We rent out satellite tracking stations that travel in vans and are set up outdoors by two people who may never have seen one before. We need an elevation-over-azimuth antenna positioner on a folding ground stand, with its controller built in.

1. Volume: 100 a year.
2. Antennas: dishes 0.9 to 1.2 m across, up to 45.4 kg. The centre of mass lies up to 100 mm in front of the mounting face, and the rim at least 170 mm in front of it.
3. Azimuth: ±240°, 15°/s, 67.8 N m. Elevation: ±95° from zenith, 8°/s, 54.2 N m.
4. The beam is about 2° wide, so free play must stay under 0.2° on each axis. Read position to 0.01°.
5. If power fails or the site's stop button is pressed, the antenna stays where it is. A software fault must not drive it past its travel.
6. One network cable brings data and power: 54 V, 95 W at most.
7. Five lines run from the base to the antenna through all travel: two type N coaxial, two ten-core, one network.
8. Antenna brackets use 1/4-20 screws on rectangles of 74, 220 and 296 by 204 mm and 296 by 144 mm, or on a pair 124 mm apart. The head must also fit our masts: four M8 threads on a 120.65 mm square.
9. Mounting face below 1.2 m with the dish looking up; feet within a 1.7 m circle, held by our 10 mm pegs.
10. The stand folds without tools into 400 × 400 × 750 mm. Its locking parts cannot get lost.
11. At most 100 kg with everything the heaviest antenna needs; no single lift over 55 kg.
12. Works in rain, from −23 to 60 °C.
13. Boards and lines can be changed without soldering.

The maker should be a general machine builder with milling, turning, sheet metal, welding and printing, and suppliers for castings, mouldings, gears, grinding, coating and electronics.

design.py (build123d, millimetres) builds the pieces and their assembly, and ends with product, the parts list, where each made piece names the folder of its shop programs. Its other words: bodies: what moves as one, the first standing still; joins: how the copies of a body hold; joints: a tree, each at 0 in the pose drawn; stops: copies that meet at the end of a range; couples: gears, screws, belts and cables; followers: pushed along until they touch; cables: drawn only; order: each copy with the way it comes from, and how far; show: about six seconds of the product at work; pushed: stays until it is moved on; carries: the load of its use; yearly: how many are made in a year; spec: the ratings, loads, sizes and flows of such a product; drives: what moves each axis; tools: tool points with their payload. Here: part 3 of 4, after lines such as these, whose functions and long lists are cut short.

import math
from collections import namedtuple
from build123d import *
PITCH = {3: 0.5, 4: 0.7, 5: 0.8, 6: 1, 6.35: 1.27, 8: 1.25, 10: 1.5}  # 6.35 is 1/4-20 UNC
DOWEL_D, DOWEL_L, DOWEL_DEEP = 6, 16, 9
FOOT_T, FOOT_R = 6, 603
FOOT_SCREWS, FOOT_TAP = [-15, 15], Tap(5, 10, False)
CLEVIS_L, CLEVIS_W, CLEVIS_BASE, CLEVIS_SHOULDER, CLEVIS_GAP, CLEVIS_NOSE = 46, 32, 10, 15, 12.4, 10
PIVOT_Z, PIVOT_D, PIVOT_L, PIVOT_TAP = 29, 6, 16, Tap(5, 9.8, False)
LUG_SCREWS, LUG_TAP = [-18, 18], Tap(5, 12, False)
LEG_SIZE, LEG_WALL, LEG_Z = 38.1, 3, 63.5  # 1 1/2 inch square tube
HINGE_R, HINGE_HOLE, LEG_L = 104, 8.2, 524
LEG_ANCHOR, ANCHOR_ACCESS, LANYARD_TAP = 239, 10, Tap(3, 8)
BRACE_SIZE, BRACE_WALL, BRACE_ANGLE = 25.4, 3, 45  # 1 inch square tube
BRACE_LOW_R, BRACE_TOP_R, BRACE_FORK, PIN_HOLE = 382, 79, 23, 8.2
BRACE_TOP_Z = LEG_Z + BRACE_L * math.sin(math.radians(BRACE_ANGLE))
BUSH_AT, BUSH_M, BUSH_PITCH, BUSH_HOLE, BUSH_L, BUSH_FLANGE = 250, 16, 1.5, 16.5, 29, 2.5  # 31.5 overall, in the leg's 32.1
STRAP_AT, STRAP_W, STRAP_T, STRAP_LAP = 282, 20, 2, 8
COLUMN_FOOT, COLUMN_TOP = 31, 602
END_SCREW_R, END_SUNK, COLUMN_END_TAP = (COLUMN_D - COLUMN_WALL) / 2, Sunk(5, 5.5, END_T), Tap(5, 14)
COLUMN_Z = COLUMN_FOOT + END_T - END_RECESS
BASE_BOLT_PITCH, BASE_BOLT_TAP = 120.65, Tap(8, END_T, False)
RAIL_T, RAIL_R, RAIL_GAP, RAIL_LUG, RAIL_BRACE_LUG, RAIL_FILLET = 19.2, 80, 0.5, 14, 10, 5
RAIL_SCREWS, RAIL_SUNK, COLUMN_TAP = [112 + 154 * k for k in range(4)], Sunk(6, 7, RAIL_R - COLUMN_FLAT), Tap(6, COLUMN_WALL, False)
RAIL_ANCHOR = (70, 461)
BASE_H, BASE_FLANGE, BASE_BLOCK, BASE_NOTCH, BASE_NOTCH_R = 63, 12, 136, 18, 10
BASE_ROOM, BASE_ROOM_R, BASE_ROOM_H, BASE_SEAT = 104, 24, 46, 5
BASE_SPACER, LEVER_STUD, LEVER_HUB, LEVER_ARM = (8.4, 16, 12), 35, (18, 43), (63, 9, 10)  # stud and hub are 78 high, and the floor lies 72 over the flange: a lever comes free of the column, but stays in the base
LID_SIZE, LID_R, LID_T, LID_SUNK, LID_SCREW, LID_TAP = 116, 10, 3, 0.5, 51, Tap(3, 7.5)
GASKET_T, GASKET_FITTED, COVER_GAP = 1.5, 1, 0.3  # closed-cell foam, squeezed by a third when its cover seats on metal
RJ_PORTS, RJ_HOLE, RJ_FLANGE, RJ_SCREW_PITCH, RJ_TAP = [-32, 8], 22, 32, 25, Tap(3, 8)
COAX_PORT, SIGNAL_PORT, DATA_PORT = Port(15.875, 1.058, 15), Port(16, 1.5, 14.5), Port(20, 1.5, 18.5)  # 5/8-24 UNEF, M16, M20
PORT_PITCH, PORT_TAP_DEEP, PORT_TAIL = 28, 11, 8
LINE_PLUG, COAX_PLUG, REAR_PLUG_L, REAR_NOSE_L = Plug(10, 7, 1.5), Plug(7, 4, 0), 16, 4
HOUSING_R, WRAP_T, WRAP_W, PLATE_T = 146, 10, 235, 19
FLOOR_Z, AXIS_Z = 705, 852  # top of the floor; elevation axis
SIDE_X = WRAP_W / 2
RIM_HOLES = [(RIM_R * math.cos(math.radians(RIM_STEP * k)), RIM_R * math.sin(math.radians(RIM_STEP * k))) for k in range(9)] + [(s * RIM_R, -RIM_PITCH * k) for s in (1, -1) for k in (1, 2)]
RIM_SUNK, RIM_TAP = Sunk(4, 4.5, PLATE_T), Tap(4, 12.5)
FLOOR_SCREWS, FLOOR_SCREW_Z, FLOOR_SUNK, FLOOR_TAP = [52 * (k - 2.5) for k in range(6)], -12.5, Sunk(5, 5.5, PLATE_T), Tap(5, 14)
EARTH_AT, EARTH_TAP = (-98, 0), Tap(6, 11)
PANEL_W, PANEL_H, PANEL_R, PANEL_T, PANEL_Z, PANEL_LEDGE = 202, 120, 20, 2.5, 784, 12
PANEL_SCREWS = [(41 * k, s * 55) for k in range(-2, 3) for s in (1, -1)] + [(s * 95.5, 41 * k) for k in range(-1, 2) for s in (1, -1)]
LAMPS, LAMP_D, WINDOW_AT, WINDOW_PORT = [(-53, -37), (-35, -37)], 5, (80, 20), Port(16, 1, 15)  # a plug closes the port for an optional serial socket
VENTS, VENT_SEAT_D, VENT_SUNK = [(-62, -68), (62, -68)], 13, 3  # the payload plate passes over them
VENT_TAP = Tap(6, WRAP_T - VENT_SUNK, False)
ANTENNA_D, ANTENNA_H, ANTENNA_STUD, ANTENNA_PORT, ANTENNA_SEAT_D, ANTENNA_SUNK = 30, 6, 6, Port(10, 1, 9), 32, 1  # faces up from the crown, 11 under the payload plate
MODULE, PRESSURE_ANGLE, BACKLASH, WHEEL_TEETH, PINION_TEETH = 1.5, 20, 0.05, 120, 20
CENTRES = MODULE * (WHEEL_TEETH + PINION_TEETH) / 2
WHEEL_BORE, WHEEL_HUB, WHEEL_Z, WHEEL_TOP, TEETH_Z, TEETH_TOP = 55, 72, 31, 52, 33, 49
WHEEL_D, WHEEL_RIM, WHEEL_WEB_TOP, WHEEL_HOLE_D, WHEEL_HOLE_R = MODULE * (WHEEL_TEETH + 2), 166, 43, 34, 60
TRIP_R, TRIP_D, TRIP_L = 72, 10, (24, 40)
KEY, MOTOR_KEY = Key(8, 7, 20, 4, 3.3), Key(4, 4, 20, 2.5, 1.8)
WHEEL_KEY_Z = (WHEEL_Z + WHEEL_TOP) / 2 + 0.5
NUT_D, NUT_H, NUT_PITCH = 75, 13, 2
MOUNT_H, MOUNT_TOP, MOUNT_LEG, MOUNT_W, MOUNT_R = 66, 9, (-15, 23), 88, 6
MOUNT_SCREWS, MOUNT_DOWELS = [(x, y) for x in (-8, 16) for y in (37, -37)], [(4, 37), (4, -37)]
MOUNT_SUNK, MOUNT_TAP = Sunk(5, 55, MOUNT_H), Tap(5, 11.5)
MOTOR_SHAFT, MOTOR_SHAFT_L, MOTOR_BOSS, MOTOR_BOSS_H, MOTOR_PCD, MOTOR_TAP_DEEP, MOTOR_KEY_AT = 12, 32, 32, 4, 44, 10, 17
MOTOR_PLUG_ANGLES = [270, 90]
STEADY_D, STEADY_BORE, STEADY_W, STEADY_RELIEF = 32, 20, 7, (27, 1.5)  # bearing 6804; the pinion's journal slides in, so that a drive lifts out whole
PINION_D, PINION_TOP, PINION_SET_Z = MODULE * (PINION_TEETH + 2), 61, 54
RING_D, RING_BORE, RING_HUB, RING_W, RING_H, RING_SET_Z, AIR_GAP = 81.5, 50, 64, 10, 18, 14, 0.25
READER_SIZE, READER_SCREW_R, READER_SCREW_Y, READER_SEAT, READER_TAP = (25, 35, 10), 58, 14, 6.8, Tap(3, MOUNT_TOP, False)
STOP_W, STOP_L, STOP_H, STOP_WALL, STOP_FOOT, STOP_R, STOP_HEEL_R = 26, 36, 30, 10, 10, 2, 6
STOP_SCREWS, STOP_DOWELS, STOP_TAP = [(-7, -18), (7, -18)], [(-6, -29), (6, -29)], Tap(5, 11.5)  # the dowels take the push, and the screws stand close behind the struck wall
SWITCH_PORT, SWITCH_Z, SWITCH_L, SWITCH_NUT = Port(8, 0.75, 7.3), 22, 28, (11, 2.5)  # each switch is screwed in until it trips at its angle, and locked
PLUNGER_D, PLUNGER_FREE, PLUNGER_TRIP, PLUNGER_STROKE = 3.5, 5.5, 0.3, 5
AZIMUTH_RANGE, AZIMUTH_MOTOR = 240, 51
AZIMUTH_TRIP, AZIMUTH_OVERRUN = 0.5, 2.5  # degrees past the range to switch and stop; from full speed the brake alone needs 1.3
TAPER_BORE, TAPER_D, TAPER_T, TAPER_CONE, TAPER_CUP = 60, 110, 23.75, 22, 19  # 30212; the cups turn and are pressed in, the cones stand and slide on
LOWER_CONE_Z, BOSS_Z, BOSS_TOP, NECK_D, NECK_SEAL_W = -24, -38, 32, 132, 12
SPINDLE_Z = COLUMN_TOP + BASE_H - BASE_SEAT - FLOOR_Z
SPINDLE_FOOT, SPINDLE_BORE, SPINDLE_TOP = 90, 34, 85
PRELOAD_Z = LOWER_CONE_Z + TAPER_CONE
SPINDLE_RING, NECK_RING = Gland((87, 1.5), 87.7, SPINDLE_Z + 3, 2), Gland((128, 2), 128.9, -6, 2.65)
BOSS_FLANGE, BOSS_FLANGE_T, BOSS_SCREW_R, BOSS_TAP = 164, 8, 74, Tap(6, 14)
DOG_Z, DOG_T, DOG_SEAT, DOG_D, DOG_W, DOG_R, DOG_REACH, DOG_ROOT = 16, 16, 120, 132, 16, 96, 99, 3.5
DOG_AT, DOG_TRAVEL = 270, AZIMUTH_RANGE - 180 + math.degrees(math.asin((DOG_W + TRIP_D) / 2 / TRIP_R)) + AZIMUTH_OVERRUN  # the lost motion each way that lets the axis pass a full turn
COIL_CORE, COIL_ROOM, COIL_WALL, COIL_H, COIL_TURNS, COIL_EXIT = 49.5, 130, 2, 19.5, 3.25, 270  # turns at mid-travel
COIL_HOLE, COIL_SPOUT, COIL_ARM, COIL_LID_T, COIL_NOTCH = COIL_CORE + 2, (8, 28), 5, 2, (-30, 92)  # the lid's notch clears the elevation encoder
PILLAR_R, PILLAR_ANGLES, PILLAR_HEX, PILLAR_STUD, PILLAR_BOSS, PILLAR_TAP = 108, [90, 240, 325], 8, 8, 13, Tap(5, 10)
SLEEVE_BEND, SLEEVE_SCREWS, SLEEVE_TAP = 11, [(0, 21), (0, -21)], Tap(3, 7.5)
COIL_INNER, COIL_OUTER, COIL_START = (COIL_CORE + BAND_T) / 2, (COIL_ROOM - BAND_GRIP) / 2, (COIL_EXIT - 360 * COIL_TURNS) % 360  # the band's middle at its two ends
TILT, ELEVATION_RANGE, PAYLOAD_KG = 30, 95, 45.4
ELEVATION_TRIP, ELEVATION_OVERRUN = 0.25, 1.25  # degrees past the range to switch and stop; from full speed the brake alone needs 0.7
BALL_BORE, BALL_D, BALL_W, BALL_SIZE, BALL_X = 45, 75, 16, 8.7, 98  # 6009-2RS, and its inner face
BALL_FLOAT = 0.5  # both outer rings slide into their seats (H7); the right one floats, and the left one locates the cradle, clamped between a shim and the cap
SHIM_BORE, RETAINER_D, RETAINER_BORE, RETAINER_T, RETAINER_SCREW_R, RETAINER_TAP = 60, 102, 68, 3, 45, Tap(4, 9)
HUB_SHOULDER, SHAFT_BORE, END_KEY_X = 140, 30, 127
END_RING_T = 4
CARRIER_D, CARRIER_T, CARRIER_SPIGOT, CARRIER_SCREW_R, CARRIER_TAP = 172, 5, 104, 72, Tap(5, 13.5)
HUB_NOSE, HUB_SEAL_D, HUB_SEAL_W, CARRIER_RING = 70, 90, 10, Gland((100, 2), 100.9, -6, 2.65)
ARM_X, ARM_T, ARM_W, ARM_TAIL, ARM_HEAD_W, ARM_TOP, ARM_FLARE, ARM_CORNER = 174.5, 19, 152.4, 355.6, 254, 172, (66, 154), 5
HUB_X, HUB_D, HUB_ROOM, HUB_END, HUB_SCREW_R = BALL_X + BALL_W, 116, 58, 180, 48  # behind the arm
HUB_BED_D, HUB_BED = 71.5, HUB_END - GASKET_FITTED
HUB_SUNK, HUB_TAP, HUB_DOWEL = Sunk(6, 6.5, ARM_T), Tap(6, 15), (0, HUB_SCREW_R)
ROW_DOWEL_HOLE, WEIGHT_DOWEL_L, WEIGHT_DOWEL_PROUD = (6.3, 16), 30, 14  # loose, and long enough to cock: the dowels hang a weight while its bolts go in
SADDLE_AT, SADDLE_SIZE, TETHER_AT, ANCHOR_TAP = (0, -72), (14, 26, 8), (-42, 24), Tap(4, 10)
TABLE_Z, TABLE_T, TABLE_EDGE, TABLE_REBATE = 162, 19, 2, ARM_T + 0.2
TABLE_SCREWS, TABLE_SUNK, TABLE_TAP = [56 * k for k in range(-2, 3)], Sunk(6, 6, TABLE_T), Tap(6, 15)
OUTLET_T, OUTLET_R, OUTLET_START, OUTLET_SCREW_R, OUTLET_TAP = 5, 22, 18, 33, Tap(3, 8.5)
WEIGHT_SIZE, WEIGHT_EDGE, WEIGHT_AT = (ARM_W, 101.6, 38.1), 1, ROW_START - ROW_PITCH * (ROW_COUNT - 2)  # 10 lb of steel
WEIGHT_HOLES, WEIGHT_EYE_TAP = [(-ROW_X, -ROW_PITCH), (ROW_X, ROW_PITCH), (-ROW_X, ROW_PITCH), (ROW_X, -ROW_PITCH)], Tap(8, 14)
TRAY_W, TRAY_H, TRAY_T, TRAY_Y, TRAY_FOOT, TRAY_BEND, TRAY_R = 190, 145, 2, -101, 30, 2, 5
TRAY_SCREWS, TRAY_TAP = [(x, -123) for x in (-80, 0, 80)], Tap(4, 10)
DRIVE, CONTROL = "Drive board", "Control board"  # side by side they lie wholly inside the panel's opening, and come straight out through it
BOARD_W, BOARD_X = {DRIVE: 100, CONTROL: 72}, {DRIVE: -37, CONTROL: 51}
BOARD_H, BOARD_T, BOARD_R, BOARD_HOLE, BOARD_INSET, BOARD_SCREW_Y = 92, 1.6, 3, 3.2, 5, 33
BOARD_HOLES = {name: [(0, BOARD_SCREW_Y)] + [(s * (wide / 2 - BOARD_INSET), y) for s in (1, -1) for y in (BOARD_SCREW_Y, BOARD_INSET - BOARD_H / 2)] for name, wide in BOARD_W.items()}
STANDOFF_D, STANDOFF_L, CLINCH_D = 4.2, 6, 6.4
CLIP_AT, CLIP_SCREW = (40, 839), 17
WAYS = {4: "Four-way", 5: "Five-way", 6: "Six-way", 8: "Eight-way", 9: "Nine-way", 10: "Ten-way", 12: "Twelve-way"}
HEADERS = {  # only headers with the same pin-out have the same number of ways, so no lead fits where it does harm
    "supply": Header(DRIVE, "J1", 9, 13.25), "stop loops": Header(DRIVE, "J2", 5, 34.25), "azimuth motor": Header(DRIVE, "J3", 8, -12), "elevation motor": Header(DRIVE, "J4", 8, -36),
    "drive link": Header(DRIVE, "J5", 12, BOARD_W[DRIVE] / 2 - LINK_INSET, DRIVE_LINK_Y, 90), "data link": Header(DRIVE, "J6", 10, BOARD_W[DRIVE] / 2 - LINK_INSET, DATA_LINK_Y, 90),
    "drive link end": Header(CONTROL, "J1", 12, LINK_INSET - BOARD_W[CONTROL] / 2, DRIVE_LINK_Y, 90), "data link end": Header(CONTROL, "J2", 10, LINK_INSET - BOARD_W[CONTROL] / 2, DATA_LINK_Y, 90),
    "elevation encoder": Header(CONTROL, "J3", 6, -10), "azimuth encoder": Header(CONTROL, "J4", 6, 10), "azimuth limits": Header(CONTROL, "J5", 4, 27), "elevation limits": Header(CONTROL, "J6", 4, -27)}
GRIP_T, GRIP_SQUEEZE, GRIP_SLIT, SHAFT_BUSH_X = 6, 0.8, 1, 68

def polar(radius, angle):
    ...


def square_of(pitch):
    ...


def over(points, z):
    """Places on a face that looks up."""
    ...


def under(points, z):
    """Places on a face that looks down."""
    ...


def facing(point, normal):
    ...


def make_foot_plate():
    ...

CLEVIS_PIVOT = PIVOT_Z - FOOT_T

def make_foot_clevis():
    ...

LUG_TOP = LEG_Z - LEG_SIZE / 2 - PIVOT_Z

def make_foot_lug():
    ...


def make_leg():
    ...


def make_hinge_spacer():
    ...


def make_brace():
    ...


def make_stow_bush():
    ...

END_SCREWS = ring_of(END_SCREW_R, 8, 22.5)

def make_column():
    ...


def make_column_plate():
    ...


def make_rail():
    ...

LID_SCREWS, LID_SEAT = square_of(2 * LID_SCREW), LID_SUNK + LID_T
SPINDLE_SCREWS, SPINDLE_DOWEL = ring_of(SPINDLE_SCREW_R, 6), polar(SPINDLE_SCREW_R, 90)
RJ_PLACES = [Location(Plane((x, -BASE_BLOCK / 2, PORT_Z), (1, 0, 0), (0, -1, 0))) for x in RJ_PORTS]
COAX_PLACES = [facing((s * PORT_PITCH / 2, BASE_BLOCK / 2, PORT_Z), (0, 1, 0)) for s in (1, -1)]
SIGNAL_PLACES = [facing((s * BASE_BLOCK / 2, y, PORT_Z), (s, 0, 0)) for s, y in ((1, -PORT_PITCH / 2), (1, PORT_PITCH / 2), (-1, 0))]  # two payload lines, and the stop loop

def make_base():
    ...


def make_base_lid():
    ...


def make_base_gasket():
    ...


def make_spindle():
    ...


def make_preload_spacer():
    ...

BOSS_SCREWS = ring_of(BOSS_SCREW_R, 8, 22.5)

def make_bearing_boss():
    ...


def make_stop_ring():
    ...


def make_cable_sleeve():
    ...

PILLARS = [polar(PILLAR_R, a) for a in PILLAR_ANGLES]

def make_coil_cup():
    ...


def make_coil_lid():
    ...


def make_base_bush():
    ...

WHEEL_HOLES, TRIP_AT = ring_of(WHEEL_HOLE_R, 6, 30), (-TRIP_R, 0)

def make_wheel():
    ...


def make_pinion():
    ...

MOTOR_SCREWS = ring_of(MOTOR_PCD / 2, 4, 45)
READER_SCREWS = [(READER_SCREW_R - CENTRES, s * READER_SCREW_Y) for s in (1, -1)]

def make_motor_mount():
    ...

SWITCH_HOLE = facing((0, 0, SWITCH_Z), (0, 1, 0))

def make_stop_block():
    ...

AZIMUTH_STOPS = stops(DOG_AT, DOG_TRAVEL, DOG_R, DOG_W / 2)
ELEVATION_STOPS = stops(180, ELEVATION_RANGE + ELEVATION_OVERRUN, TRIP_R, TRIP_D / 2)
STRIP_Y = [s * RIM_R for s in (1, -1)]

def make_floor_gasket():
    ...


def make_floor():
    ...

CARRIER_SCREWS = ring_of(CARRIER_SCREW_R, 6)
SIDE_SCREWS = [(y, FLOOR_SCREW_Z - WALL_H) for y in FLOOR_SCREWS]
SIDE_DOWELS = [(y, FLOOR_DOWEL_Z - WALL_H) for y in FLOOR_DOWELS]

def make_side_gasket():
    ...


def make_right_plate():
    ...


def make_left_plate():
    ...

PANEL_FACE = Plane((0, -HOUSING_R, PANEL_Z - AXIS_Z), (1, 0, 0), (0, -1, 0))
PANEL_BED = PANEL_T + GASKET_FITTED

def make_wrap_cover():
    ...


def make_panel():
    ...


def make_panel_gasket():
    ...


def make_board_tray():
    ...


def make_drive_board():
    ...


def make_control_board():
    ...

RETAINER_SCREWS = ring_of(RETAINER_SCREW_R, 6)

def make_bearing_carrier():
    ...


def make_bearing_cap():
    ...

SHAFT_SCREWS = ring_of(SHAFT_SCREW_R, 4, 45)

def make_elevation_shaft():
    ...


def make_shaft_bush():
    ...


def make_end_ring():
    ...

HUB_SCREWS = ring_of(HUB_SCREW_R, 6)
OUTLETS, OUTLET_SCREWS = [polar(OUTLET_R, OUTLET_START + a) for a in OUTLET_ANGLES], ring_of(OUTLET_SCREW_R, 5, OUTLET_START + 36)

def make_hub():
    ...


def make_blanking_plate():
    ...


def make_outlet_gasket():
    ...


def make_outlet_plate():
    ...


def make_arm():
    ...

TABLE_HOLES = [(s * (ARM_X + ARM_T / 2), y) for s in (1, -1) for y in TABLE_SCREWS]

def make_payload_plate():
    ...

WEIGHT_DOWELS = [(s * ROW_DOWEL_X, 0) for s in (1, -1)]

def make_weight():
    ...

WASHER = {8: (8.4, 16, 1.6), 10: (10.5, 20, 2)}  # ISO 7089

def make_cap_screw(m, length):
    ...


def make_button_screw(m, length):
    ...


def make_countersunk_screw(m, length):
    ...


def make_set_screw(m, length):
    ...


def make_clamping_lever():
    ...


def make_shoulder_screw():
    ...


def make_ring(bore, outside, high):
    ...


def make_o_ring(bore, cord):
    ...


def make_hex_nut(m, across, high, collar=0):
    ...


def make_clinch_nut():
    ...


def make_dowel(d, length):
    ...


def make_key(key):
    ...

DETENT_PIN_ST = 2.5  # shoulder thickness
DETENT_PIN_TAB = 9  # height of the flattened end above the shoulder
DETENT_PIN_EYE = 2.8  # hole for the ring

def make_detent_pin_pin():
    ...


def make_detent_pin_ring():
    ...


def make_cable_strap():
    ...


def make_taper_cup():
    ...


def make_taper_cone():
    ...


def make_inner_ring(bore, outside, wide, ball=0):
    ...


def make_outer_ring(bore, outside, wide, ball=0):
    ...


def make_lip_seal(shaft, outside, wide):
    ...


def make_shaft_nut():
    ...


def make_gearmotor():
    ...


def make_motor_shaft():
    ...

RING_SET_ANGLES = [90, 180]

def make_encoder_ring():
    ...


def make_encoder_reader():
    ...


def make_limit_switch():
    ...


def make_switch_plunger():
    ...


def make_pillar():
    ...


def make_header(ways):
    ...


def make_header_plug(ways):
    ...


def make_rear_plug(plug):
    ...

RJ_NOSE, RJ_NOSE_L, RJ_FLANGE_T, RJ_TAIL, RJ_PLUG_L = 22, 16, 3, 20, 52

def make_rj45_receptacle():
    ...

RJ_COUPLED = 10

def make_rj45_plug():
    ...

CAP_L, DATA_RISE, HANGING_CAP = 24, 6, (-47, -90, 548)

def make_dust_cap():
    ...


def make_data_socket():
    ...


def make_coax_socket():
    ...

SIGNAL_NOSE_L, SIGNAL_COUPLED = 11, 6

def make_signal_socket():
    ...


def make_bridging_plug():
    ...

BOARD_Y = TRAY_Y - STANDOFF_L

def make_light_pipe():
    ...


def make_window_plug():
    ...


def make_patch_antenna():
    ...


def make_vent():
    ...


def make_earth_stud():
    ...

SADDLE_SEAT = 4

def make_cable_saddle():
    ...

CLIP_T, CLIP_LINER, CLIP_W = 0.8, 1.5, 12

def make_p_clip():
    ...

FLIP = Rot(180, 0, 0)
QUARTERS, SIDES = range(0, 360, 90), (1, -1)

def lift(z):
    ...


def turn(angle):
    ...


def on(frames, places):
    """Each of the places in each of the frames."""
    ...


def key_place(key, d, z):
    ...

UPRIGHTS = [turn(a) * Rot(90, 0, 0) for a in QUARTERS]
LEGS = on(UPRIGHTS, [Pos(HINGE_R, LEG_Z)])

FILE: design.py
BRACES = on(UPRIGHTS, [Pos(BRACE_LOW_R, LEG_Z) * turn(180 - BRACE_ANGLE)])
BUSHES = on(BRACES, [facing((BUSH_AT, -BRACE_SIZE / 2, 0), (0, -1, 0))])
PIVOTS = on(UPRIGHTS, [Pos(FOOT_R, PIVOT_Z)])
FEET = [turn(a) * Pos(FOOT_R, 0) for a in QUARTERS]
PINS = on(UPRIGHTS, [Pos(BRACE_LOW_R, LEG_Z, LEG_SIZE / 2), Pos(BRACE_TOP_R, BRACE_TOP_Z, BRACE_SIZE / 2)])
RING_HINGE = DETENT_PIN_ST + DETENT_PIN_TAB - DETENT_PIN_EYE / 2 - 1.5
ANCHORS = on(UPRIGHTS, [Pos(HINGE_R + LEG_ANCHOR, LEG_Z, LEG_SIZE / 2), Pos(*RAIL_ANCHOR, RAIL_T / 2)])
COLUMN_ENDS = [lift(COLUMN_FOOT), lift(COLUMN_TOP) * FLIP]
STRAP = BRACES[3] * Pos(STRAP_AT, 0) * turn(180)
# base
BASE = lift(COLUMN_TOP)
LEVERS = on([BASE * turn(a) for a in QUARTERS], [Pos(BASE_BOLT_PITCH / 2, BASE_BOLT_PITCH / 2, BASE_FLANGE + BASE_SPACER[2]) * turn(45)])
RECEPTACLES, COUPLED = on([BASE], RJ_PLACES), lift(RJ_NOSE_L - RJ_COUPLED)
BASE_SIGNALS, BASE_COAXES = on([BASE], SIGNAL_PLACES), on([BASE], COAX_PLACES)
# azimuth and elevation: z runs along the axis from the plate that carries the stage
AZIMUTH = lift(FLOOR_Z)
ELEVATION = Location(Plane((-SIDE_X, 0, AXIS_Z), (0, 0, 1), (1, 0, 0)))
SPINDLE, SHAFT = WHEELS = [AZIMUTH * turn(-90), ELEVATION * turn(-TILT)]
STAGES = [AZIMUTH * turn(AZIMUTH_MOTOR), ELEVATION]
MOUNTS = on(STAGES, [Pos(CENTRES, 0)])
MOTORS = [mount * turn(plug) * lift(MOUNT_H) * FLIP for mount, plug in zip(MOUNTS, MOTOR_PLUG_ANGLES)]
PINIONS = on(MOUNTS, [turn(180 / PINION_TEETH)])
MOTOR_SHAFTS = on(PINIONS, [lift(MOUNT_H) * FLIP])
BLOCKS = [axis * Pos(*at) * turn(angle) for axis, blocks in ((AZIMUTH, AZIMUTH_STOPS), (ELEVATION, ELEVATION_STOPS)) for at, angle in blocks]
TRIP_WAYS = 2 * [DOG_R * math.radians(AZIMUTH_OVERRUN - AZIMUTH_TRIP)] + 2 * [TRIP_R * math.radians(ELEVATION_OVERRUN - ELEVATION_TRIP)]  # from each switch's trip to its stop
SWITCHES = [block * SWITCH_HOLE * lift(way + PLUNGER_TRIP - PLUNGER_FREE) for block, way in zip(BLOCKS, TRIP_WAYS)]
TAPERS = [AZIMUTH * lift(LOWER_CONE_Z + TAPER_T) * FLIP, AZIMUTH * lift(WHEEL_Z - TAPER_T)]
CUP = AZIMUTH * lift(SPINDLE_TOP)
SLEEVE, CHANNEL_TURN = CUP * turn(COIL_START), math.degrees(math.asin(SLEEVE_BEND / (COIL_INNER - SLEEVE_BEND)))
RISER = AZIMUTH * turn(COIL_START - CHANNEL_TURN)  # in the spindle, the band's width lies along x
BASE_BUSH_Z = SPINDLE_Z - 1 - GRIP_T
# housing: z runs outward, y up
WALLS = [Location(Plane((s * SIDE_X, 0, AXIS_Z), (0, s, 0), (s, 0, 0))) for s in SIDES]
CARRIERS = on(WALLS, [lift(PLATE_T)])
RETAINER = WALLS[1] * lift(BALL_X - SIDE_X) * FLIP
PANEL, CROWN = lift(AXIS_Z) * PANEL_FACE.location, lift(AXIS_Z + HOUSING_R - ANTENNA_SUNK)
BOARDS = {name: Location(Plane((x, BOARD_Y, PANEL_Z), (1, 0, 0), (0, -1, 0))) for name, x in BOARD_X.items()}
BOARD_POSTS = [board * Pos(*at) for name, board in BOARDS.items() for at in BOARD_HOLES[name]]
CLIP = Location(Plane((CLIP_AT[0], TRAY_Y, CLIP_AT[1]), (1, 0, 0), (0, 1, 0)))
SOCKETS = {name: BOARDS[h.board] * Pos(h.x, h.y, BOARD_T) * turn(h.angle) for name, h in HEADERS.items()}
SOCKETS_OF = {ways: [name for name, h in HEADERS.items() if h.ways == ways] for ways in WAYS}
# cradle: z runs outward from the middle, y toward the payload
CRADLE = lift(AXIS_Z) * Rot(-TILT, 0, 0)
ENDS = [CRADLE * Location(Plane((0, 0, 0), (0, s, 0), (s, 0, 0))) for s in SIDES]
ARM_FACES = on(ENDS, [lift(ARM_X + ARM_T)])
WEIGHTS = on(ARM_FACES, [Pos(0, WEIGHT_AT)])
TABLE = CRADLE * lift(TABLE_Z)
OUTLET_PLACES = on([ENDS[0]], over(OUTLETS, HUB_END + OUTLET_T))
LINE_PLUGS = on(RECEPTACLES, [lift(-RJ_TAIL)]) + on(BASE_SIGNALS + OUTLET_PLACES[:3], [lift(-PORT_TAIL)])
COAX_PLUGS = on(BASE_COAXES + OUTLET_PLACES[3:], [lift(-PORT_TAIL)])
CAPS = [RECEPTACLES[1] * COUPLED, OUTLET_PLACES[0] * COUPLED * lift(DATA_RISE), facing(HANGING_CAP, (0, 1, 0))]

if __name__ == "__main__":
    column, column_plate, rail, leg, hinge_spacer, brace, stow_bush = make_column(), make_column_plate(), make_rail(), make_leg(), make_hinge_spacer(), make_brace(), make_stow_bush()
    foot_lug, foot_clevis, foot_plate = make_foot_lug(), make_foot_clevis(), make_foot_plate()
    base, base_gasket, base_lid, spindle, bearing_boss, stop_ring, cable_sleeve = make_base(), make_base_gasket(), make_base_lid(), make_spindle(), make_bearing_boss(), make_stop_ring(), make_cable_sleeve()
    wheel, pinion, motor_mount, stop_block = make_wheel(), make_pinion(), make_motor_mount(), make_stop_block()
    floor, right_plate, left_plate, wrap_cover, panel, panel_gasket = make_floor(), make_right_plate(), make_left_plate(), make_wrap_cover(), make_panel(), make_panel_gasket()
    side_gasket, floor_gasket, outlet_gasket = make_side_gasket(), make_floor_gasket(), make_outlet_gasket()

    base_bush, shaft_bush, preload_spacer = make_base_bush(), make_shaft_bush(), make_preload_spacer()
    coil_cup, coil_lid, bearing_cap = make_coil_cup(), make_coil_lid(), make_bearing_cap()
    board_tray, drive_board, control_board = make_board_tray(), make_drive_board(), make_control_board()
    bearing_carrier, elevation_shaft, end_ring, hub = make_bearing_carrier(), make_elevation_shaft(), make_end_ring(), make_hub()
    arm, outlet_plate, blanking_plate, payload_plate, weight = make_arm(), make_outlet_plate(), make_blanking_plate(), make_payload_plate(), make_weight()

    cap = {size: make_cap_screw(*size) for size in ((3, 10), (3, 12), (4, 25), (5, 16), (5, 20), (5, 25), (5, 30), (6, 16), (6, 20), (6, 25), (8, 25), (8, 55), (10, 55))}
    button = {size: make_button_screw(*size) for size in ((3, 6), (3, 25), (4, 6), (4, 10), (4, 12), (5, 8), (5, 10))}
    sunk = {size: make_countersunk_screw(*size) for size in ((3, 6), (3, 8), (5, 16))}
    washer = {m: make_ring(*WASHER[m]) for m in WASHER}
    header, header_plug = {ways: make_header(ways) for ways in SOCKETS_OF}, {ways: make_header_plug(ways) for ways in SOCKETS_OF}
    set_screw, ring_screw, shoulder_screw, lock_nut, bush_nut = make_set_screw(4, 5), make_set_screw(4, 6), make_shoulder_screw(), make_hex_nut(8, 13, 6.8, 2.4), make_hex_nut(BUSH_M, 19, 2.8)
    dowel, weight_dowel, short_trip_pin, long_trip_pin = make_dowel(DOWEL_D, DOWEL_L), make_dowel(DOWEL_D, WEIGHT_DOWEL_L), make_dowel(TRIP_D, TRIP_L[0]), make_dowel(TRIP_D, TRIP_L[1])
    key, motor_key, shaft_nut, standoff, clinch_nut = make_key(KEY), make_key(MOTOR_KEY), make_shaft_nut(), make_ring(3, STANDOFF_D, STANDOFF_L), make_clinch_nut()
    detent_pin, pull_ring, cable_strap, p_clip, cable_saddle = make_detent_pin_pin(), make_detent_pin_ring(), make_cable_strap(), make_p_clip(), make_cable_saddle()
    clamping_lever, base_spacer = make_clamping_lever(), make_ring(*BASE_SPACER)
    taper_cup, taper_cone, neck_seal, hub_seal = make_taper_cup(), make_taper_cone(), make_lip_seal(SPINDLE_FOOT, TAPER_D, NECK_SEAL_W), make_lip_seal(HUB_NOSE, HUB_SEAL_D, HUB_SEAL_W)
    shaft_inner, shaft_outer = make_inner_ring(BALL_BORE, BALL_D, BALL_W, BALL_SIZE), make_outer_ring(BALL_BORE, BALL_D, BALL_W, BALL_SIZE)
    steady_inner, steady_outer = make_inner_ring(STEADY_BORE, STEADY_D, STEADY_W), make_outer_ring(STEADY_BORE, STEADY_D, STEADY_W)
    gearmotor, motor_shaft, encoder_ring, encoder_reader = make_gearmotor(), make_motor_shaft(), make_encoder_ring(), make_encoder_reader()
    limit_switch, switch_plunger, switch_nut = make_limit_switch(), make_switch_plunger(), make_hex_nut(SWITCH_PORT.m, *SWITCH_NUT)
    pillar, shim, line_plug, coax_plug = make_pillar(), make_ring(SHIM_BORE, BALL_D, BALL_FLOAT), make_rear_plug(LINE_PLUG), make_rear_plug(COAX_PLUG)
    o_ring = {size: make_o_ring(*size) for size in (SPINDLE_RING.size, NECK_RING.size, CARRIER_RING.size)}
    rj45_receptacle, rj45_plug, dust_cap, data_socket, coax_socket, signal_socket = make_rj45_receptacle(), make_rj45_plug(), make_dust_cap(), make_data_socket(), make_coax_socket(), make_signal_socket()
    light_pipe, window_plug, patch_antenna, vent, earth_stud, bridging_plug = make_light_pipe(), make_window_plug(), make_patch_antenna(), make_vent(), make_earth_stud(), make_bridging_plug()

    assembly = Compound(children=[
        lift(COLUMN_Z) * column,  # Column-1
        *[place * column_plate for place in COLUMN_ENDS],  # Column plate
        *[place * cap[5, 16] for place in on(COLUMN_ENDS, under(END_SCREWS, END_SUNK.sink))],  # Column screw
        *[place * rail for place in UPRIGHTS],  # Rail
        *[place * cap[6, 25] for place in on(UPRIGHTS, [facing((RAIL_R - RAIL_SUNK.sink, z, 0), (1, 0, 0)) for z in RAIL_SCREWS])],  # Rail screw
        *[place * leg for place in LEGS],  # Leg
        *[place * hinge_spacer for place in on(LEGS, [lift(RAIL_T / 2), FLIP * lift(RAIL_T / 2)])],  # Hinge spacer
        *[place * washer[8] for place in on(LEGS, [lift(LEG_SIZE / 2), FLIP * lift(LEG_SIZE / 2)])],  # Hinge washer
        *[place * cap[8, 55] for place in on(LEGS, [lift(LEG_SIZE / 2 + WASHER[8][2])])],  # Hinge bolt
        *[place * lock_nut for place in on(LEGS, [FLIP * lift(LEG_SIZE / 2 + WASHER[8][2])])],  # Hinge nut
        *[place * brace for place in BRACES],  # Brace
        *[place * stow_bush for place in BUSHES],  # Stow bush
        *[place * bush_nut for place in on(BUSHES, [FLIP * lift(BRACE_SIZE)])],  # Bush nut
        *[place * detent_pin for place in PINS],  # Detent pin
        *[place * pull_ring for place in on(PINS, [lift(RING_HINGE) * Rot(90, 0, 0) * lift(-RING_HINGE)])],  # Pull ring
        *[place * button[3, 6] for place in ANCHORS],  # Lanyard screw
        STRAP * cable_strap,  # Cable strap-1
        *[place * foot_lug for place in PIVOTS],  # Foot lug
        *[place * button[5, 10] for place in on(PIVOTS, [facing((x, LUG_TOP + LEG_WALL, 0), (0, 1, 0)) for x in LUG_SCREWS])],  # Lug screw
        *[place * foot_clevis for place in on(PIVOTS, [Pos(0, -CLEVIS_PIVOT)])],  # Foot clevis
        *[place * shoulder_screw for place in on(PIVOTS, [lift(-CLEVIS_GAP / 2)])],  # Foot pivot
        *[place * foot_plate for place in FEET],  # Foot plate
        *[place * sunk[5, 16] for place in on(FEET, under([(x, 0) for x in FOOT_SCREWS], 0))],  # Foot screw

        BASE * base,  # Base-1
        *[place * base_spacer for place in on([BASE], over(square_of(BASE_BOLT_PITCH), BASE_FLANGE))],  # Base spacer
        *[place * clamping_lever for place in LEVERS],  # Clamping lever
        BASE * lift(LID_SEAT + GASKET_FITTED - GASKET_T) * base_gasket,  # Base gasket-1
        BASE * lift(LID_SUNK) * base_lid,  # Base lid-1
        *[place * sunk[3, 8] for place in on([BASE], under(LID_SCREWS, LID_SUNK))],  # Lid screw
        *[place * rj45_receptacle for place in RECEPTACLES],  # Network receptacle
        *[place * cap[3, 10] for place in on(RECEPTACLES, over(square_of(RJ_SCREW_PITCH), RJ_FLANGE_T))],  # Receptacle screw
        RECEPTACLES[0] * COUPLED * rj45_plug,  # Supply plug-1
        *[place * dust_cap for place in CAPS],  # Dust cap
        *[place * coax_socket for place in BASE_COAXES + OUTLET_PLACES[3:]],  # Coax socket
        *[place * signal_socket for place in BASE_SIGNALS[:2] + OUTLET_PLACES[1:3]],  # Signal socket
        BASE_SIGNALS[2] * signal_socket,  # Stop socket-1
        BASE_SIGNALS[2] * lift(SIGNAL_NOSE_L - SIGNAL_COUPLED) * bridging_plug,  # Bridging plug-1
        *[place * line_plug for place in LINE_PLUGS],  # Line plug
        *[place * coax_plug for place in COAX_PLUGS],  # Coax plug
        SPINDLE * spindle,  # Spindle-1
        *[place * washer[8] for place in on([BASE], under(SPINDLE_SCREWS, BASE_ROOM_H))],  # Spindle washer
        *[place * cap[8, 25] for place in on([BASE], under(SPINDLE_SCREWS, BASE_ROOM_H - WASHER[8][2]))],  # Spindle screw
        RISER * lift(BASE_BUSH_Z) * base_bush,  # Base bush-1
        AZIMUTH * Pos(*SPINDLE_DOWEL, SPINDLE_Z + DOWEL_DEEP) * FLIP * dowel,  # Spindle dowel-1
        AZIMUTH * lift(SPINDLE_RING.z) * o_ring[SPINDLE_RING.size],  # Spindle O-ring-1
        SLEEVE * cable_sleeve,  # Cable sleeve-1
        *[place * button[3, 25] for place in on([SLEEVE], over(SLEEVE_SCREWS, COIL_H))],  # Sleeve screw
        *[place * pillar for place in on([AZIMUTH], over(PILLARS, 0))],  # Pillar
        CUP * coil_cup,  # Coil cup-1
        CUP * lift(COIL_H) * coil_lid,  # Coil lid-1
        *[place * cap[5, 30] for place in on([CUP], over(PILLARS, COIL_H + COIL_LID_T))],  # Coil screw
        *[place * taper_cone for place in TAPERS],  # Azimuth bearing cone
        *[place * taper_cup for place in TAPERS],  # Azimuth bearing cup
        AZIMUTH * lift(PRELOAD_Z) * preload_spacer,  # Preload spacer-1
        AZIMUTH * lift(BOSS_Z) * neck_seal,  # Azimuth seal-1
        AZIMUTH * bearing_boss,  # Bearing boss-1
        AZIMUTH * lift(NECK_RING.z) * o_ring[NECK_RING.size],  # Boss O-ring-1
        *[place * cap[6, 20] for place in on([AZIMUTH], over(BOSS_SCREWS, BOSS_FLANGE_T))],  # Boss screw
        AZIMUTH * lift(DOG_Z) * turn(DOG_AT) * stop_ring,  # Stop ring-1

        *[place * wheel for place in WHEELS],  # Wheel
        *[place * key for place in on(WHEELS, [key_place(KEY, WHEEL_BORE, WHEEL_KEY_Z)])],  # Wheel key
        *[place * shaft_nut for place in on(WHEELS, [lift(WHEEL_TOP)])],  # Shaft nut
        SPINDLE * Pos(*TRIP_AT, WHEEL_WEB_TOP) * FLIP * short_trip_pin,  # Azimuth trip pin-1
        SHAFT * Pos(*TRIP_AT, WHEEL_WEB_TOP) * FLIP * long_trip_pin,  # Elevation trip pin-1
        *[place * encoder_ring for place in on(WHEELS, [lift(MOUNT_H)])],  # Encoder ring
        *[place * ring_screw for place in on(WHEELS, [facing((*polar(RING_BORE / 2 + 6, a), MOUNT_H + RING_SET_Z), (*polar(1, a), 0)) for a in RING_SET_ANGLES])],  # Ring screw
        *[place * encoder_reader for place in on(STAGES, [lift(MOUNT_H)])],  # Encoder reader
        *[place * cap[3, 12] for place in on(MOUNTS, over(READER_SCREWS, MOUNT_H + READER_SEAT))],  # Reader screw
        *[place * motor_mount for place in MOUNTS],  # Motor mount
        *[place * cap[5, 20] for place in on(MOUNTS, over(MOUNT_SCREWS, MOUNT_H - MOUNT_SUNK.sink))],  # Mount screw
        *[place * dowel for place in on(MOUNTS, over(MOUNT_DOWELS, -DOWEL_DEEP))],  # Mount dowel
        MOTORS[0] * gearmotor,  # Azimuth motor-1
        MOTOR_SHAFTS[0] * motor_shaft,  # Azimuth motor shaft-1
        MOTORS[1] * gearmotor,  # Elevation motor-1
        MOTOR_SHAFTS[1] * motor_shaft,  # Elevation motor shaft-1
        *[place * cap[5, 16] for place in on(MOUNTS, under(MOTOR_SCREWS, MOUNT_H - MOUNT_TOP))],  # Motor screw
        *[place * motor_key for place in on(MOTOR_SHAFTS, [key_place(MOTOR_KEY, MOTOR_SHAFT, MOTOR_KEY_AT)])],  # Motor key
        *[place * pinion for place in PINIONS],  # Pinion
        *[place * set_screw for place in on(PINIONS, [facing((MOTOR_SHAFT / 2 - MOTOR_KEY.shaft + MOTOR_KEY.h + 5, 0, PINION_SET_Z), (1, 0, 0))])],  # Pinion screw
        *[place * steady_inner for place in on(MOUNTS, [lift(-STEADY_W)])],  # Pinion bearing inner
        *[place * steady_outer for place in on(MOUNTS, [lift(-STEADY_W)])],  # Pinion bearing outer
        *[place * stop_block for place in BLOCKS],  # Stop block
        *[place * dowel for place in on(BLOCKS, over(STOP_DOWELS, -DOWEL_DEEP))],  # Stop dowel
        *[place * cap[5, 20] for place in on(BLOCKS, over(STOP_SCREWS, STOP_FOOT))],  # Stop screw
        *[place * limit_switch for place in SWITCHES],  # Limit switch
        *[place * switch_plunger for place in SWITCHES],  # Switch plunger
        *[place * switch_nut for place in on(BLOCKS, [SWITCH_HOLE * lift(-STOP_WALL) * FLIP])],  # Switch nut

        AZIMUTH * floor,  # Floor-1
        WALLS[0] * right_plate,  # Right plate-1
        WALLS[1] * left_plate,  # Left plate-1
        *[place * dowel for place in on(WALLS, over(SIDE_DOWELS, -DOWEL_DEEP))],  # Floor dowel
        *[place * cap[5, 25] for place in on(WALLS, over(SIDE_SCREWS, PLATE_T - FLOOR_SUNK.sink))],  # Floor screw
        *[place * side_gasket for place in on(WALLS, [lift(GASKET_FITTED - GASKET_T)])],  # Side gasket
        *[place * floor_gasket for place in on([AZIMUTH], over([(0, y) for y in STRIP_Y], -GASKET_FITTED))],  # Floor gasket
        lift(AXIS_Z) * wrap_cover,  # Wrap cover-1
        *[place * cap[4, 25] for place in on(WALLS, over(RIM_HOLES, PLATE_T - RIM_SUNK.sink))],  # Rim screw
        WALLS[0] * Pos(*EARTH_AT, PLATE_T) * earth_stud,  # Earth stud-1
        PANEL * lift(-PANEL_BED) * panel_gasket,  # Panel gasket-1
        PANEL * lift(-PANEL_T) * panel,  # Panel-1
        *[place * sunk[3, 6] for place in on([PANEL], over(PANEL_SCREWS, 0))],  # Panel screw
        *[place * light_pipe for place in on([PANEL], over(LAMPS, 0))],  # Light pipe
        PANEL * Pos(*WINDOW_AT) * window_plug,  # Window plug-1
        CROWN * patch_antenna,  # Patch antenna-1
        *[place * vent for place in on([PANEL], over(VENTS, -VENT_SUNK))],  # Vent
        AZIMUTH * board_tray,  # Board tray-1
        *[place * button[4, 10] for place in on([AZIMUTH], over(TRAY_SCREWS, TRAY_T))],  # Tray screw
        *[place * standoff for place in on(BOARD_POSTS, [lift(-STANDOFF_L)])],  # Standoff
        BOARDS[DRIVE] * drive_board,  # Drive board-1
        BOARDS[CONTROL] * control_board,  # Control board-1
        *[place * button[3, 6] for place in on(BOARD_POSTS, [lift(BOARD_T)])],  # Board screw
        *[SOCKETS[name] * header[4] for name in SOCKETS_OF[4]],  # Four-way header
        *[SOCKETS[name] * header_plug[4] for name in SOCKETS_OF[4]],  # Four-way plug
        *[SOCKETS[name] * header[5] for name in SOCKETS_OF[5]],  # Five-way header
        *[SOCKETS[name] * header_plug[5] for name in SOCKETS_OF[5]],  # Five-way plug
        *[SOCKETS[name] * header[6] for name in SOCKETS_OF[6]],  # Six-way header
        *[SOCKETS[name] * header_plug[6] for name in SOCKETS_OF[6]],  # Six-way plug
        *[SOCKETS[name] * header[8] for name in SOCKETS_OF[8]],  # Eight-way header
        *[SOCKETS[name] * header_plug[8] for name in SOCKETS_OF[8]],  # Eight-way plug
        *[SOCKETS[name] * header[9] for name in SOCKETS_OF[9]],  # Nine-way header
        *[SOCKETS[name] * header_plug[9] for name in SOCKETS_OF[9]],  # Nine-way plug
        *[SOCKETS[name] * header[10] for name in SOCKETS_OF[10]],  # Ten-way header
        *[SOCKETS[name] * header_plug[10] for name in SOCKETS_OF[10]],  # Ten-way plug
        *[SOCKETS[name] * header[12] for name in SOCKETS_OF[12]],  # Twelve-way header
        *[SOCKETS[name] * header_plug[12] for name in SOCKETS_OF[12]],  # Twelve-way plug
        CLIP * Pos(CLIP_SCREW, 0, -TRAY_T) * FLIP * clinch_nut,  # Clinch nut-1
        CLIP * p_clip,  # Harness clip-1
        CLIP * Pos(CLIP_SCREW, 0, 2 * CLIP_T) * button[5, 8],  # Clip screw-1

        *[place * bearing_carrier for place in CARRIERS],  # Bearing carrier
        *[place * o_ring[CARRIER_RING.size] for place in on(CARRIERS, [lift(CARRIER_RING.z)])],  # Carrier O-ring
        *[place * sunk[5, 16] for place in on(CARRIERS, over(CARRIER_SCREWS, CARRIER_T))],  # Carrier screw
        *[place * shaft_outer for place in on(WALLS, [lift(BALL_X - SIDE_X)])],  # Elevation bearing outer
        *[place * shaft_inner for place in on(WALLS, [lift(BALL_X - SIDE_X)])],  # Elevation bearing inner
        WALLS[1] * lift(BALL_X + BALL_W - SIDE_X) * shim,  # Bearing shim-1
        RETAINER * bearing_cap,  # Bearing cap-1
        *[place * button[4, 10] for place in on([RETAINER], over(RETAINER_SCREWS, RETAINER_T))],  # Bearing cap screw
        *[place * hub_seal for place in on(CARRIERS, [lift(CARRIER_T) * FLIP])],  # Elevation seal
        SHAFT * elevation_shaft,  # Elevation shaft-1
        SHAFT * lift(SIDE_X + SHAFT_BUSH_X) * shaft_bush,  # Shaft bush-1
        *[place * key for place in on(ENDS, [turn(90) * key_place(KEY, BALL_BORE, END_KEY_X)])],  # Hub key
        *[place * hub for place in on(ENDS, [turn(90)])],  # Hub
        *[place * end_ring for place in on(ENDS, [lift(HUB_SHOULDER)])],  # End ring
        *[place * button[4, 12] for place in on(ENDS, over(SHAFT_SCREWS, HUB_SHOULDER + END_RING_T))],  # End ring screw
        *[place * dowel for place in on(ENDS, [Pos(*HUB_DOWEL, ARM_X - DOWEL_DEEP)])],  # Hub dowel
        *[place * arm for place in on(ENDS, [lift(ARM_X)])],  # Arm
        *[place * cap[6, 25] for place in on(ARM_FACES, over(HUB_SCREWS, -HUB_SUNK.sink))],  # Arm screw
        *[place * outlet_gasket for place in on(ENDS, [lift(HUB_BED)])],  # Outlet gasket
        ENDS[0] * lift(HUB_END) * outlet_plate,  # Outlet plate-1
        ENDS[1] * lift(HUB_END) * blanking_plate,  # Blanking plate-1
        *[place * cap[3, 12] for place in on(ENDS, over(OUTLET_SCREWS, HUB_END + OUTLET_T))],  # Outlet screw
        OUTLET_PLACES[0] * data_socket,  # Network socket-1
        ARM_FACES[0] * Pos(*SADDLE_AT) * cable_saddle,  # Cable saddle-1
        ARM_FACES[0] * Pos(*SADDLE_AT, SADDLE_SEAT) * button[4, 12],  # Saddle screw-1
        ARM_FACES[0] * Pos(*TETHER_AT) * button[4, 6],  # Tether screw-1
        TABLE * payload_plate,  # Payload plate-1
        *[place * cap[6, 16] for place in on([TABLE], over(TABLE_HOLES, TABLE_T - TABLE_SUNK.sink))],  # Payload plate screw
        *[place * weight for place in WEIGHTS],  # Weight
        *[place * weight_dowel for place in on(WEIGHTS, over(WEIGHT_DOWELS, -WEIGHT_DOWEL_PROUD))],  # Weight dowel
        *[place * washer[10] for place in on(WEIGHTS, over(WEIGHT_HOLES[:2], WEIGHT_SIZE[2]))],  # Weight washer
        *[place * cap[10, 55] for place in on(WEIGHTS, over(WEIGHT_HOLES[:2], WEIGHT_SIZE[2] + WASHER[10][2]))],  # Weight bolt
    ])


# ================================================================ product
def place_of(frame, *point):
    """A point of a frame, in the product."""
    return [round(v, 3) for v in (frame * Pos(*point)).position]


def way_of(frame, *direction):
    """A direction of a frame, in the product."""
    return [round(v, 5) for v in ((frame * Pos(*direction)).position - frame.position).normalized()]


def copies(name, count=1, share=0):
    """The names of so many copies; share picks the second, third ... lot of that size."""
    return [f"{name}-{share * count + k + 1}" for k in range(count)]


def lot(share, **counts):
    return [copy for name, count in counts.items() for copy in copies(name.replace("_", " "), count, share)]


def put(names, frame=None, way=(0, 0, 1), travel=60):
    """A step of the order: the copies come from that direction of the frame."""
    names = [names] if isinstance(names, str) else names
    return {"put": names, "from": way_of(frame, *way), "travel": travel} if frame else {"put": names}


def group(name, steps, frame, way=(0, 0, 1), travel=100):
    return [{"group": name, "steps": steps}, put("@" + name, frame, way, travel)]


def thread(male, d, pitch, start, end, at=(0, 0)):
    return {"male": male, "d": d, "pitch": pitch, "from": [*at, start], "to": [*at, end]}


def made(material, finish, *names):
    return {name: {"folder": name.lower().replace(" ", "_"), "material": material, "finish": finish} for name in names}


def stock(size, *names):
    return {name: {"bought": size, "finish": "stainless steel"} for name in names}


def bought(description, material, finish, threads=None, **grams):
    return {name.replace("_", " "): {"bought": description, "material": material, "finish": finish, "grams": g, **({"threads": threads} if threads else {})} for name, g in grams.items()}


PLATE, SHEET, STAINLESS, GEAR_STEEL, BEARING_STEEL = "aluminium 6061-T6", "aluminium 5052-H32", "stainless steel 303", "alloy steel 42CrMo4", "bearing steel 100Cr6"
OLIVE, LIGHT_OLIVE, GREY, BLACK = "#77725a anodised aluminium", "#948f7c anodised aluminium", "#9a9aa0 anodised aluminium", "#26262a anodised aluminium"
MOTOR_THREADS = [thread(False, 5, PITCH[5], 0, -MOTOR_TAP_DEEP, at) for at in MOTOR_SCREWS]
GEAR_MOTOR = "planetary gear motor 56 mm, DC 24 V 36 W, %s at 1.5 A, gearbox for 30 N m, backlash 12 arcmin, with encoder and spring-applied brake 0.06 N m, 24 V 0.1 A"
GEAR_MOTORS = [GEAR_MOTOR % "200:1, 15 rpm, 12 N m", GEAR_MOTOR % "375:1, 8 rpm, 22.5 N m"]
SWITCH = "threaded plunger limit switch M8 x 0.75, normally closed, stroke 5, trips at 0.3, repeats to 0.01, 24 V 20 mA"
COUPLING, SIGNAL_THREAD = thread(False, RJ_NOSE, 1.5, 0, RJ_COUPLED), thread(True, SIGNAL_PORT.m, SIGNAL_PORT.pitch, 0, -OUTLET_T)

PIECES = {
    **made(PLATE, OLIVE, "Column", "Column plate", "Rail", "Right plate", "Left plate", "Bearing carrier", "Hub", "Arm", "Payload plate"),
    **made(PLATE, LIGHT_OLIVE, "Leg", "Brace"),
    **made(PLATE, BLACK, "Foot lug", "Foot clevis", "Bearing boss", "Hinge spacer"),
    **made(SHEET, BLACK, "Outlet plate", "Blanking plate"),
    **made(PLATE, GREY, "Base", "Floor", "Motor mount", "Stop block", "Stop ring"),
    **made(SHEET, "#8f8d84 anodised aluminium", "Foot plate"),
    **made(SHEET, GREY, "Wrap cover", "Panel", "Base lid"),
    **made(SHEET, "aluminium", "Board tray", "Coil lid", "Bearing cap"),
    **made(STAINLESS, "stainless steel", "Spindle", "Preload spacer", "Elevation shaft", "End ring", "Stow bush"),
    **made(GEAR_STEEL, "steel", "Wheel", "Pinion"),
    **made("mild steel S235", "black paint", "Weight"),
    **made("PA12", "white plastic", "Cable sleeve", "Coil cup"),
    **made("foam", "black rubber", "Base gasket", "Panel gasket", "Side gasket", "Floor gasket", "Outlet gasket"),  # closed-cell EPDM
    **made("rubber EPDM", "black rubber", "Base bush", "Shaft bush"),
    **made("FR4", "green plastic", DRIVE, CONTROL),

    **stock("ISO4762 M3x10", "Receptacle screw"), **stock("ISO4762 M3x12", "Reader screw", "Outlet screw"),
    **stock("ISO4762 M4x25", "Rim screw"), **stock("ISO4762 M5x16", "Column screw", "Motor screw"), **stock("ISO4762 M5x20", "Mount screw", "Stop screw"),
    **stock("ISO4762 M5x25", "Floor screw"), **stock("ISO4762 M5x30", "Coil screw"), **stock("ISO4762 M6x16", "Payload plate screw"), **stock("ISO4762 M6x20", "Boss screw"),
    **stock("ISO4762 M6x25", "Rail screw", "Arm screw"), **stock("ISO4762 M8x25", "Spindle screw"),
    **stock("ISO4762 M8x55", "Hinge bolt"), **stock("ISO4762 M10x55", "Weight bolt"),
    **stock("ISO7380 M3x6", "Board screw", "Lanyard screw"), **stock("ISO7380 M3x25", "Sleeve screw"), **stock("ISO7380 M4x6", "Tether screw"), **stock("ISO7380 M4x10", "Tray screw", "Bearing cap screw"),
    **stock("ISO7380 M4x12", "End ring screw", "Saddle screw"), **stock("ISO7380 M5x8", "Clip screw"), **stock("ISO7380 M5x10", "Lug screw"),
    **stock("ISO10642 M3x6", "Panel screw"), **stock("ISO10642 M3x8", "Lid screw"), **stock("ISO10642 M5x16", "Foot screw", "Carrier screw"),
    **stock("ISO4026 M4x5", "Pinion screw"), **stock("ISO4026 M4x6", "Ring screw"), **stock("ISO7040 M8", "Hinge nut"),
    **stock("ISO7089 M8", "Hinge washer", "Spindle washer"), **stock("ISO7089 M10", "Weight washer"),
    **stock("ISO2338 6x16", "Spindle dowel", "Mount dowel", "Floor dowel", "Hub dowel", "Stop dowel"), **stock("ISO2338 6x30", "Weight dowel"),
    **{f"{name} O-ring": {"bought": "ORING %gx%g" % gland.size} for name, gland in (("Spindle", SPINDLE_RING), ("Boss", NECK_RING), ("Carrier", CARRIER_RING))},
    **stock("STANDOFF M3x6", "Standoff"), **stock("CLINCH M5", "Clinch nut"), **{f"Pinion bearing {ring}": {"bought": "BEARING 6804"} for ring in ("inner", "outer")},

    **bought("shoulder screw 6 x 16, M5, ISO 7379, stainless A2", "stainless steel 304", "stainless steel", [thread(True, 5, PITCH[5], -2.4, -9.5)], Foot_pivot=7.3),
    **bought("detent pin 8 x 38.5 with ring, stainless, 30 kN double shear", "stainless steel 304", "stainless steel", Detent_pin=23, Pull_ring=1.45),

    **bought("ratchet clamping lever M8 x 35, straight handle 63, hub 18 x 43", "zinc", "black paint", [thread(True, BASE_BOLT_TAP.m, PITCH[8], 0, -LEVER_STUD)], Clamping_lever=90),
    **bought("spacer sleeve 8.4 x 16 x 12, stainless", "stainless steel 304", "stainless steel", Base_spacer=13.8),
    **bought("panel nut M16 x 1.5, 19 across flats", STAINLESS, "stainless steel", [thread(False, BUSH_M, BUSH_PITCH, 0, 2.8)], Bush_nut=2.5),
    **bought("hook-and-loop cable strap 20 wide", "fabric", "black fabric", Cable_strap=4),
    **bought("hardened dowel pin 10 x 24, ISO 8734", BEARING_STEEL, "steel", Azimuth_trip_pin=14.7),
    **bought("hardened dowel pin 10 x 40, ISO 8734", BEARING_STEEL, "steel", Elevation_trip_pin=24.5),
    **bought("parallel key 8 x 7 x 20, DIN 6885 A", "steel C45", "steel", Wheel_key=8, Hub_key=8),
    **bought("parallel key 4 x 4 x 20, DIN 6885 A", "steel C45", "steel", Motor_key=2.4),
    **bought("self-locking shaft nut M55 x 2, 75 x 13, with nylon insert", "steel C45", "zinc steel", [thread(False, WHEEL_BORE, NUT_PITCH, 0, NUT_H)], Shaft_nut=180),
    **bought("taper roller bearing 30212, 60 x 110 x 23.75", BEARING_STEEL, "steel", Azimuth_bearing_cone=590, Azimuth_bearing_cup=290),
    **bought("ball bearing 6009-2RS, 45 x 75 x 16", BEARING_STEEL, "steel", Elevation_bearing_inner=95, Elevation_bearing_outer=150),
    **bought("shaft seal 90 x 110 x 12, DIN 3760 A, NBR", "rubber NBR", "black rubber", Azimuth_seal=62),
    **bought("shaft seal 70 x 90 x 10, DIN 3760 A, NBR", "rubber NBR", "black rubber", Elevation_seal=42),
    **bought("shim ring 60 x 75 x 0.5, DIN 988", "steel C45", "steel", Bearing_shim=6),
    **bought("hexagon spacer M5 x 85, male and female, 8 across flats", "brass C360", "nickel",
             [thread(True, PILLAR_TAP.m, PITCH[5], 0, -PILLAR_STUD), thread(False, PILLAR_TAP.m, PITCH[5], SPINDLE_TOP, SPINDLE_TOP - PILLAR_TAP.depth)], Pillar=39),
    **bought(GEAR_MOTORS[0], "steel C45", "black paint", MOTOR_THREADS, Azimuth_motor=1750), **bought(GEAR_MOTORS[0], GEAR_STEEL, "steel", Azimuth_motor_shaft=36),
    **bought(GEAR_MOTORS[1], "steel C45", "black paint", MOTOR_THREADS, Elevation_motor=1750), **bought(GEAR_MOTORS[1], GEAR_STEEL, "steel", Elevation_motor_shaft=36),
    **bought("absolute magnetic ring encoder, 17 bit, SSI, 5 V, bore 50", PLATE, "black paint",
             [{"male": False, "d": 4, "pitch": PITCH[4], "from": [*polar(RING_HUB / 2, a), RING_SET_Z], "to": [*polar(RING_BORE / 2, a), RING_SET_Z]} for a in RING_SET_ANGLES], Encoder_ring=130),
    **bought("absolute magnetic ring encoder, 17 bit, SSI, 5 V, bore 50", PLATE, "black paint", Encoder_reader=25),
    **bought(SWITCH, STAINLESS, "stainless steel", [thread(True, SWITCH_PORT.m, SWITCH_PORT.pitch, 0, -SWITCH_L)], Limit_switch=8), **bought(SWITCH, "stainless steel 420", "steel", Switch_plunger=0.7),
    **bought("lock nut M8 x 0.75, 11 across flats", STAINLESS, "stainless steel", [thread(False, SWITCH_PORT.m, SWITCH_PORT.pitch, 0, SWITCH_NUT[1])], Switch_nut=1),
    **bought("sealed RJ45 receptacle, square flange, category 6, plug-in rear, four-pair PoE 57 V, 1 A a contact", "zinc", "black paint", [thread(True, RJ_NOSE, 1.5, RJ_FLANGE_T + 2, RJ_NOSE_L)], Network_receptacle=38),
    **bought("sealed RJ45 cable plug with screw coupling, four-pair PoE 57 V, 1 A a contact", "PA6-GF30", "black plastic", [COUPLING], Supply_plug=32),
    **bought("screw cap for sealed RJ45, with lanyard", "PA6-GF30", "black plastic", [COUPLING], Dust_cap=8),
    **bought("sealed RJ45 panel socket, M20, category 6, plug-in rear", "PA6-GF30", "black plastic", [thread(True, DATA_PORT.m, DATA_PORT.pitch, 0, -OUTLET_T), thread(True, RJ_NOSE, 1.5, RJ_FLANGE_T + 2, RJ_NOSE_L + DATA_RISE)], Network_socket=16),
    **bought("sealed bulkhead adapter, type N jack to MCX jack, 50 ohm, 3 GHz", "brass C360", "nickel", [thread(True, COAX_PORT.m, COAX_PORT.pitch, 0, -OUTLET_T)], Coax_socket=34),
    **bought("sealed M16 circular panel socket, 12 poles, plug-in rear, 60 V 3 A", "brass C360", "nickel", [SIGNAL_THREAD], Signal_socket=18),
    **bought("sealed M16 circular panel socket, 4 poles, plug-in rear, 60 V 5 A", "brass C360", "nickel", [SIGNAL_THREAD, thread(True, SIGNAL_PORT.m, 0.75, 4, SIGNAL_NOSE_L)], Stop_socket=17),
    **bought("sealed M16 circular bridging plug, 4 poles, 60 V 5 A", "brass C360", "nickel", [thread(False, SIGNAL_PORT.m, 0.75, 0, SIGNAL_COUPLED)], Bridging_plug=22),
    **bought("keyed push-in cable plug 10 mm, shielded, up to 12 crimp contacts, 60 V 2 A", "PBT-GF30", "black plastic", Line_plug=2),
    **bought("MCX push-in cable plug, crimp, 50 ohm", "brass C360", "nickel", Coax_plug=3),
    **bought("JST XH connector, 4 ways, top entry, 3 A", "PA6", "white plastic", **{"Four-way header": 0.4, "Four-way plug": 0.3}),
    **bought("JST XH connector, 5 ways, top entry, 3 A", "PA6", "white plastic", **{"Five-way header": 0.5, "Five-way plug": 0.4}),
    **bought("JST XH connector, 6 ways, top entry, 3 A", "PA6", "white plastic", **{"Six-way header": 0.6, "Six-way plug": 0.5}),
    **bought("JST XH connector, 8 ways, top entry, 3 A", "PA6", "white plastic", **{"Eight-way header": 0.8, "Eight-way plug": 0.7}),
    **bought("JST XH connector, 9 ways, top entry, 3 A", "PA6", "white plastic", **{"Nine-way header": 0.9, "Nine-way plug": 0.8}),
    **bought("JST XH connector, 10 ways, top entry, 3 A", "PA6", "white plastic", **{"Ten-way header": 1, "Ten-way plug": 0.8}),
    **bought("JST XH connector, 12 ways, top entry, 3 A", "PA6", "white plastic", **{"Twelve-way header": 1.2, "Twelve-way plug": 1}),
    **bought("screw-in light pipe M5 x 34, sealed", "PC", "white plastic", [thread(True, LAMP_D, PITCH[LAMP_D], 0, -6)], Light_pipe=0.9),
    **bought("hollow screw plug M16 x 1, polyamide, with sealing lip", "PA6", "#8e8e94 plastic", [thread(True, WINDOW_PORT.m, WINDOW_PORT.pitch, 0, -8)], Window_plug=1.6),
    **bought("active satellite patch antenna under a radome 30 x 6, stud M10 x 1 with sealing ring, 3 V 10 mA, U.FL lead", "PC", "#8e8e94 plastic",
             [thread(True, ANTENNA_PORT.m, ANTENNA_PORT.pitch, 0, -ANTENNA_STUD)], Patch_antenna=14),
    **bought("screw-in membrane vent M6", "PA6", "black plastic", [thread(True, VENT_TAP.m, PITCH[6], 0, -8)], Vent=0.6),
    **bought("earthing stud M6 with cap nut", "phosphor bronze", "copper", [thread(True, EARTH_TAP.m, PITCH[6], 0, -9)], Earth_stud=12),
    **bought("cable tie saddle, M4 screw mount", "PA6", "#c9c9c2 plastic", Cable_saddle=2),
    **bought("P-clip for flat cable 17 x 5, rubber lined", "stainless steel 304", "black rubber", Harness_clip=8),
}

PIECES["Stow bush"]["threads"] = [thread(True, BUSH_M, BUSH_PITCH, -BUSH_L, -3)]

AXES = ["Azimuth", "Elevation"]
PINION_BODIES = {f"{axis.lower()} pinion": [f"{axis} motor shaft-1"] + lot(k, Pinion=1, Motor_key=1, Pinion_screw=1, Pinion_bearing_inner=1) for k, axis in enumerate(AXES)}
PLUNGER_BODIES = {f"{AXES[k // 2].lower()} limit {k % 2 + 1}": lot(k, Switch_plunger=1) for k in range(4)}
HEADER_OF = {name: f"{WAYS[ways]} header-{k + 1}" for ways, names in SOCKETS_OF.items() for k, name in enumerate(names)}
CONNECTORS = {name: [copy, copy.replace("header", "plug")] for name, copy in HEADER_OF.items()}
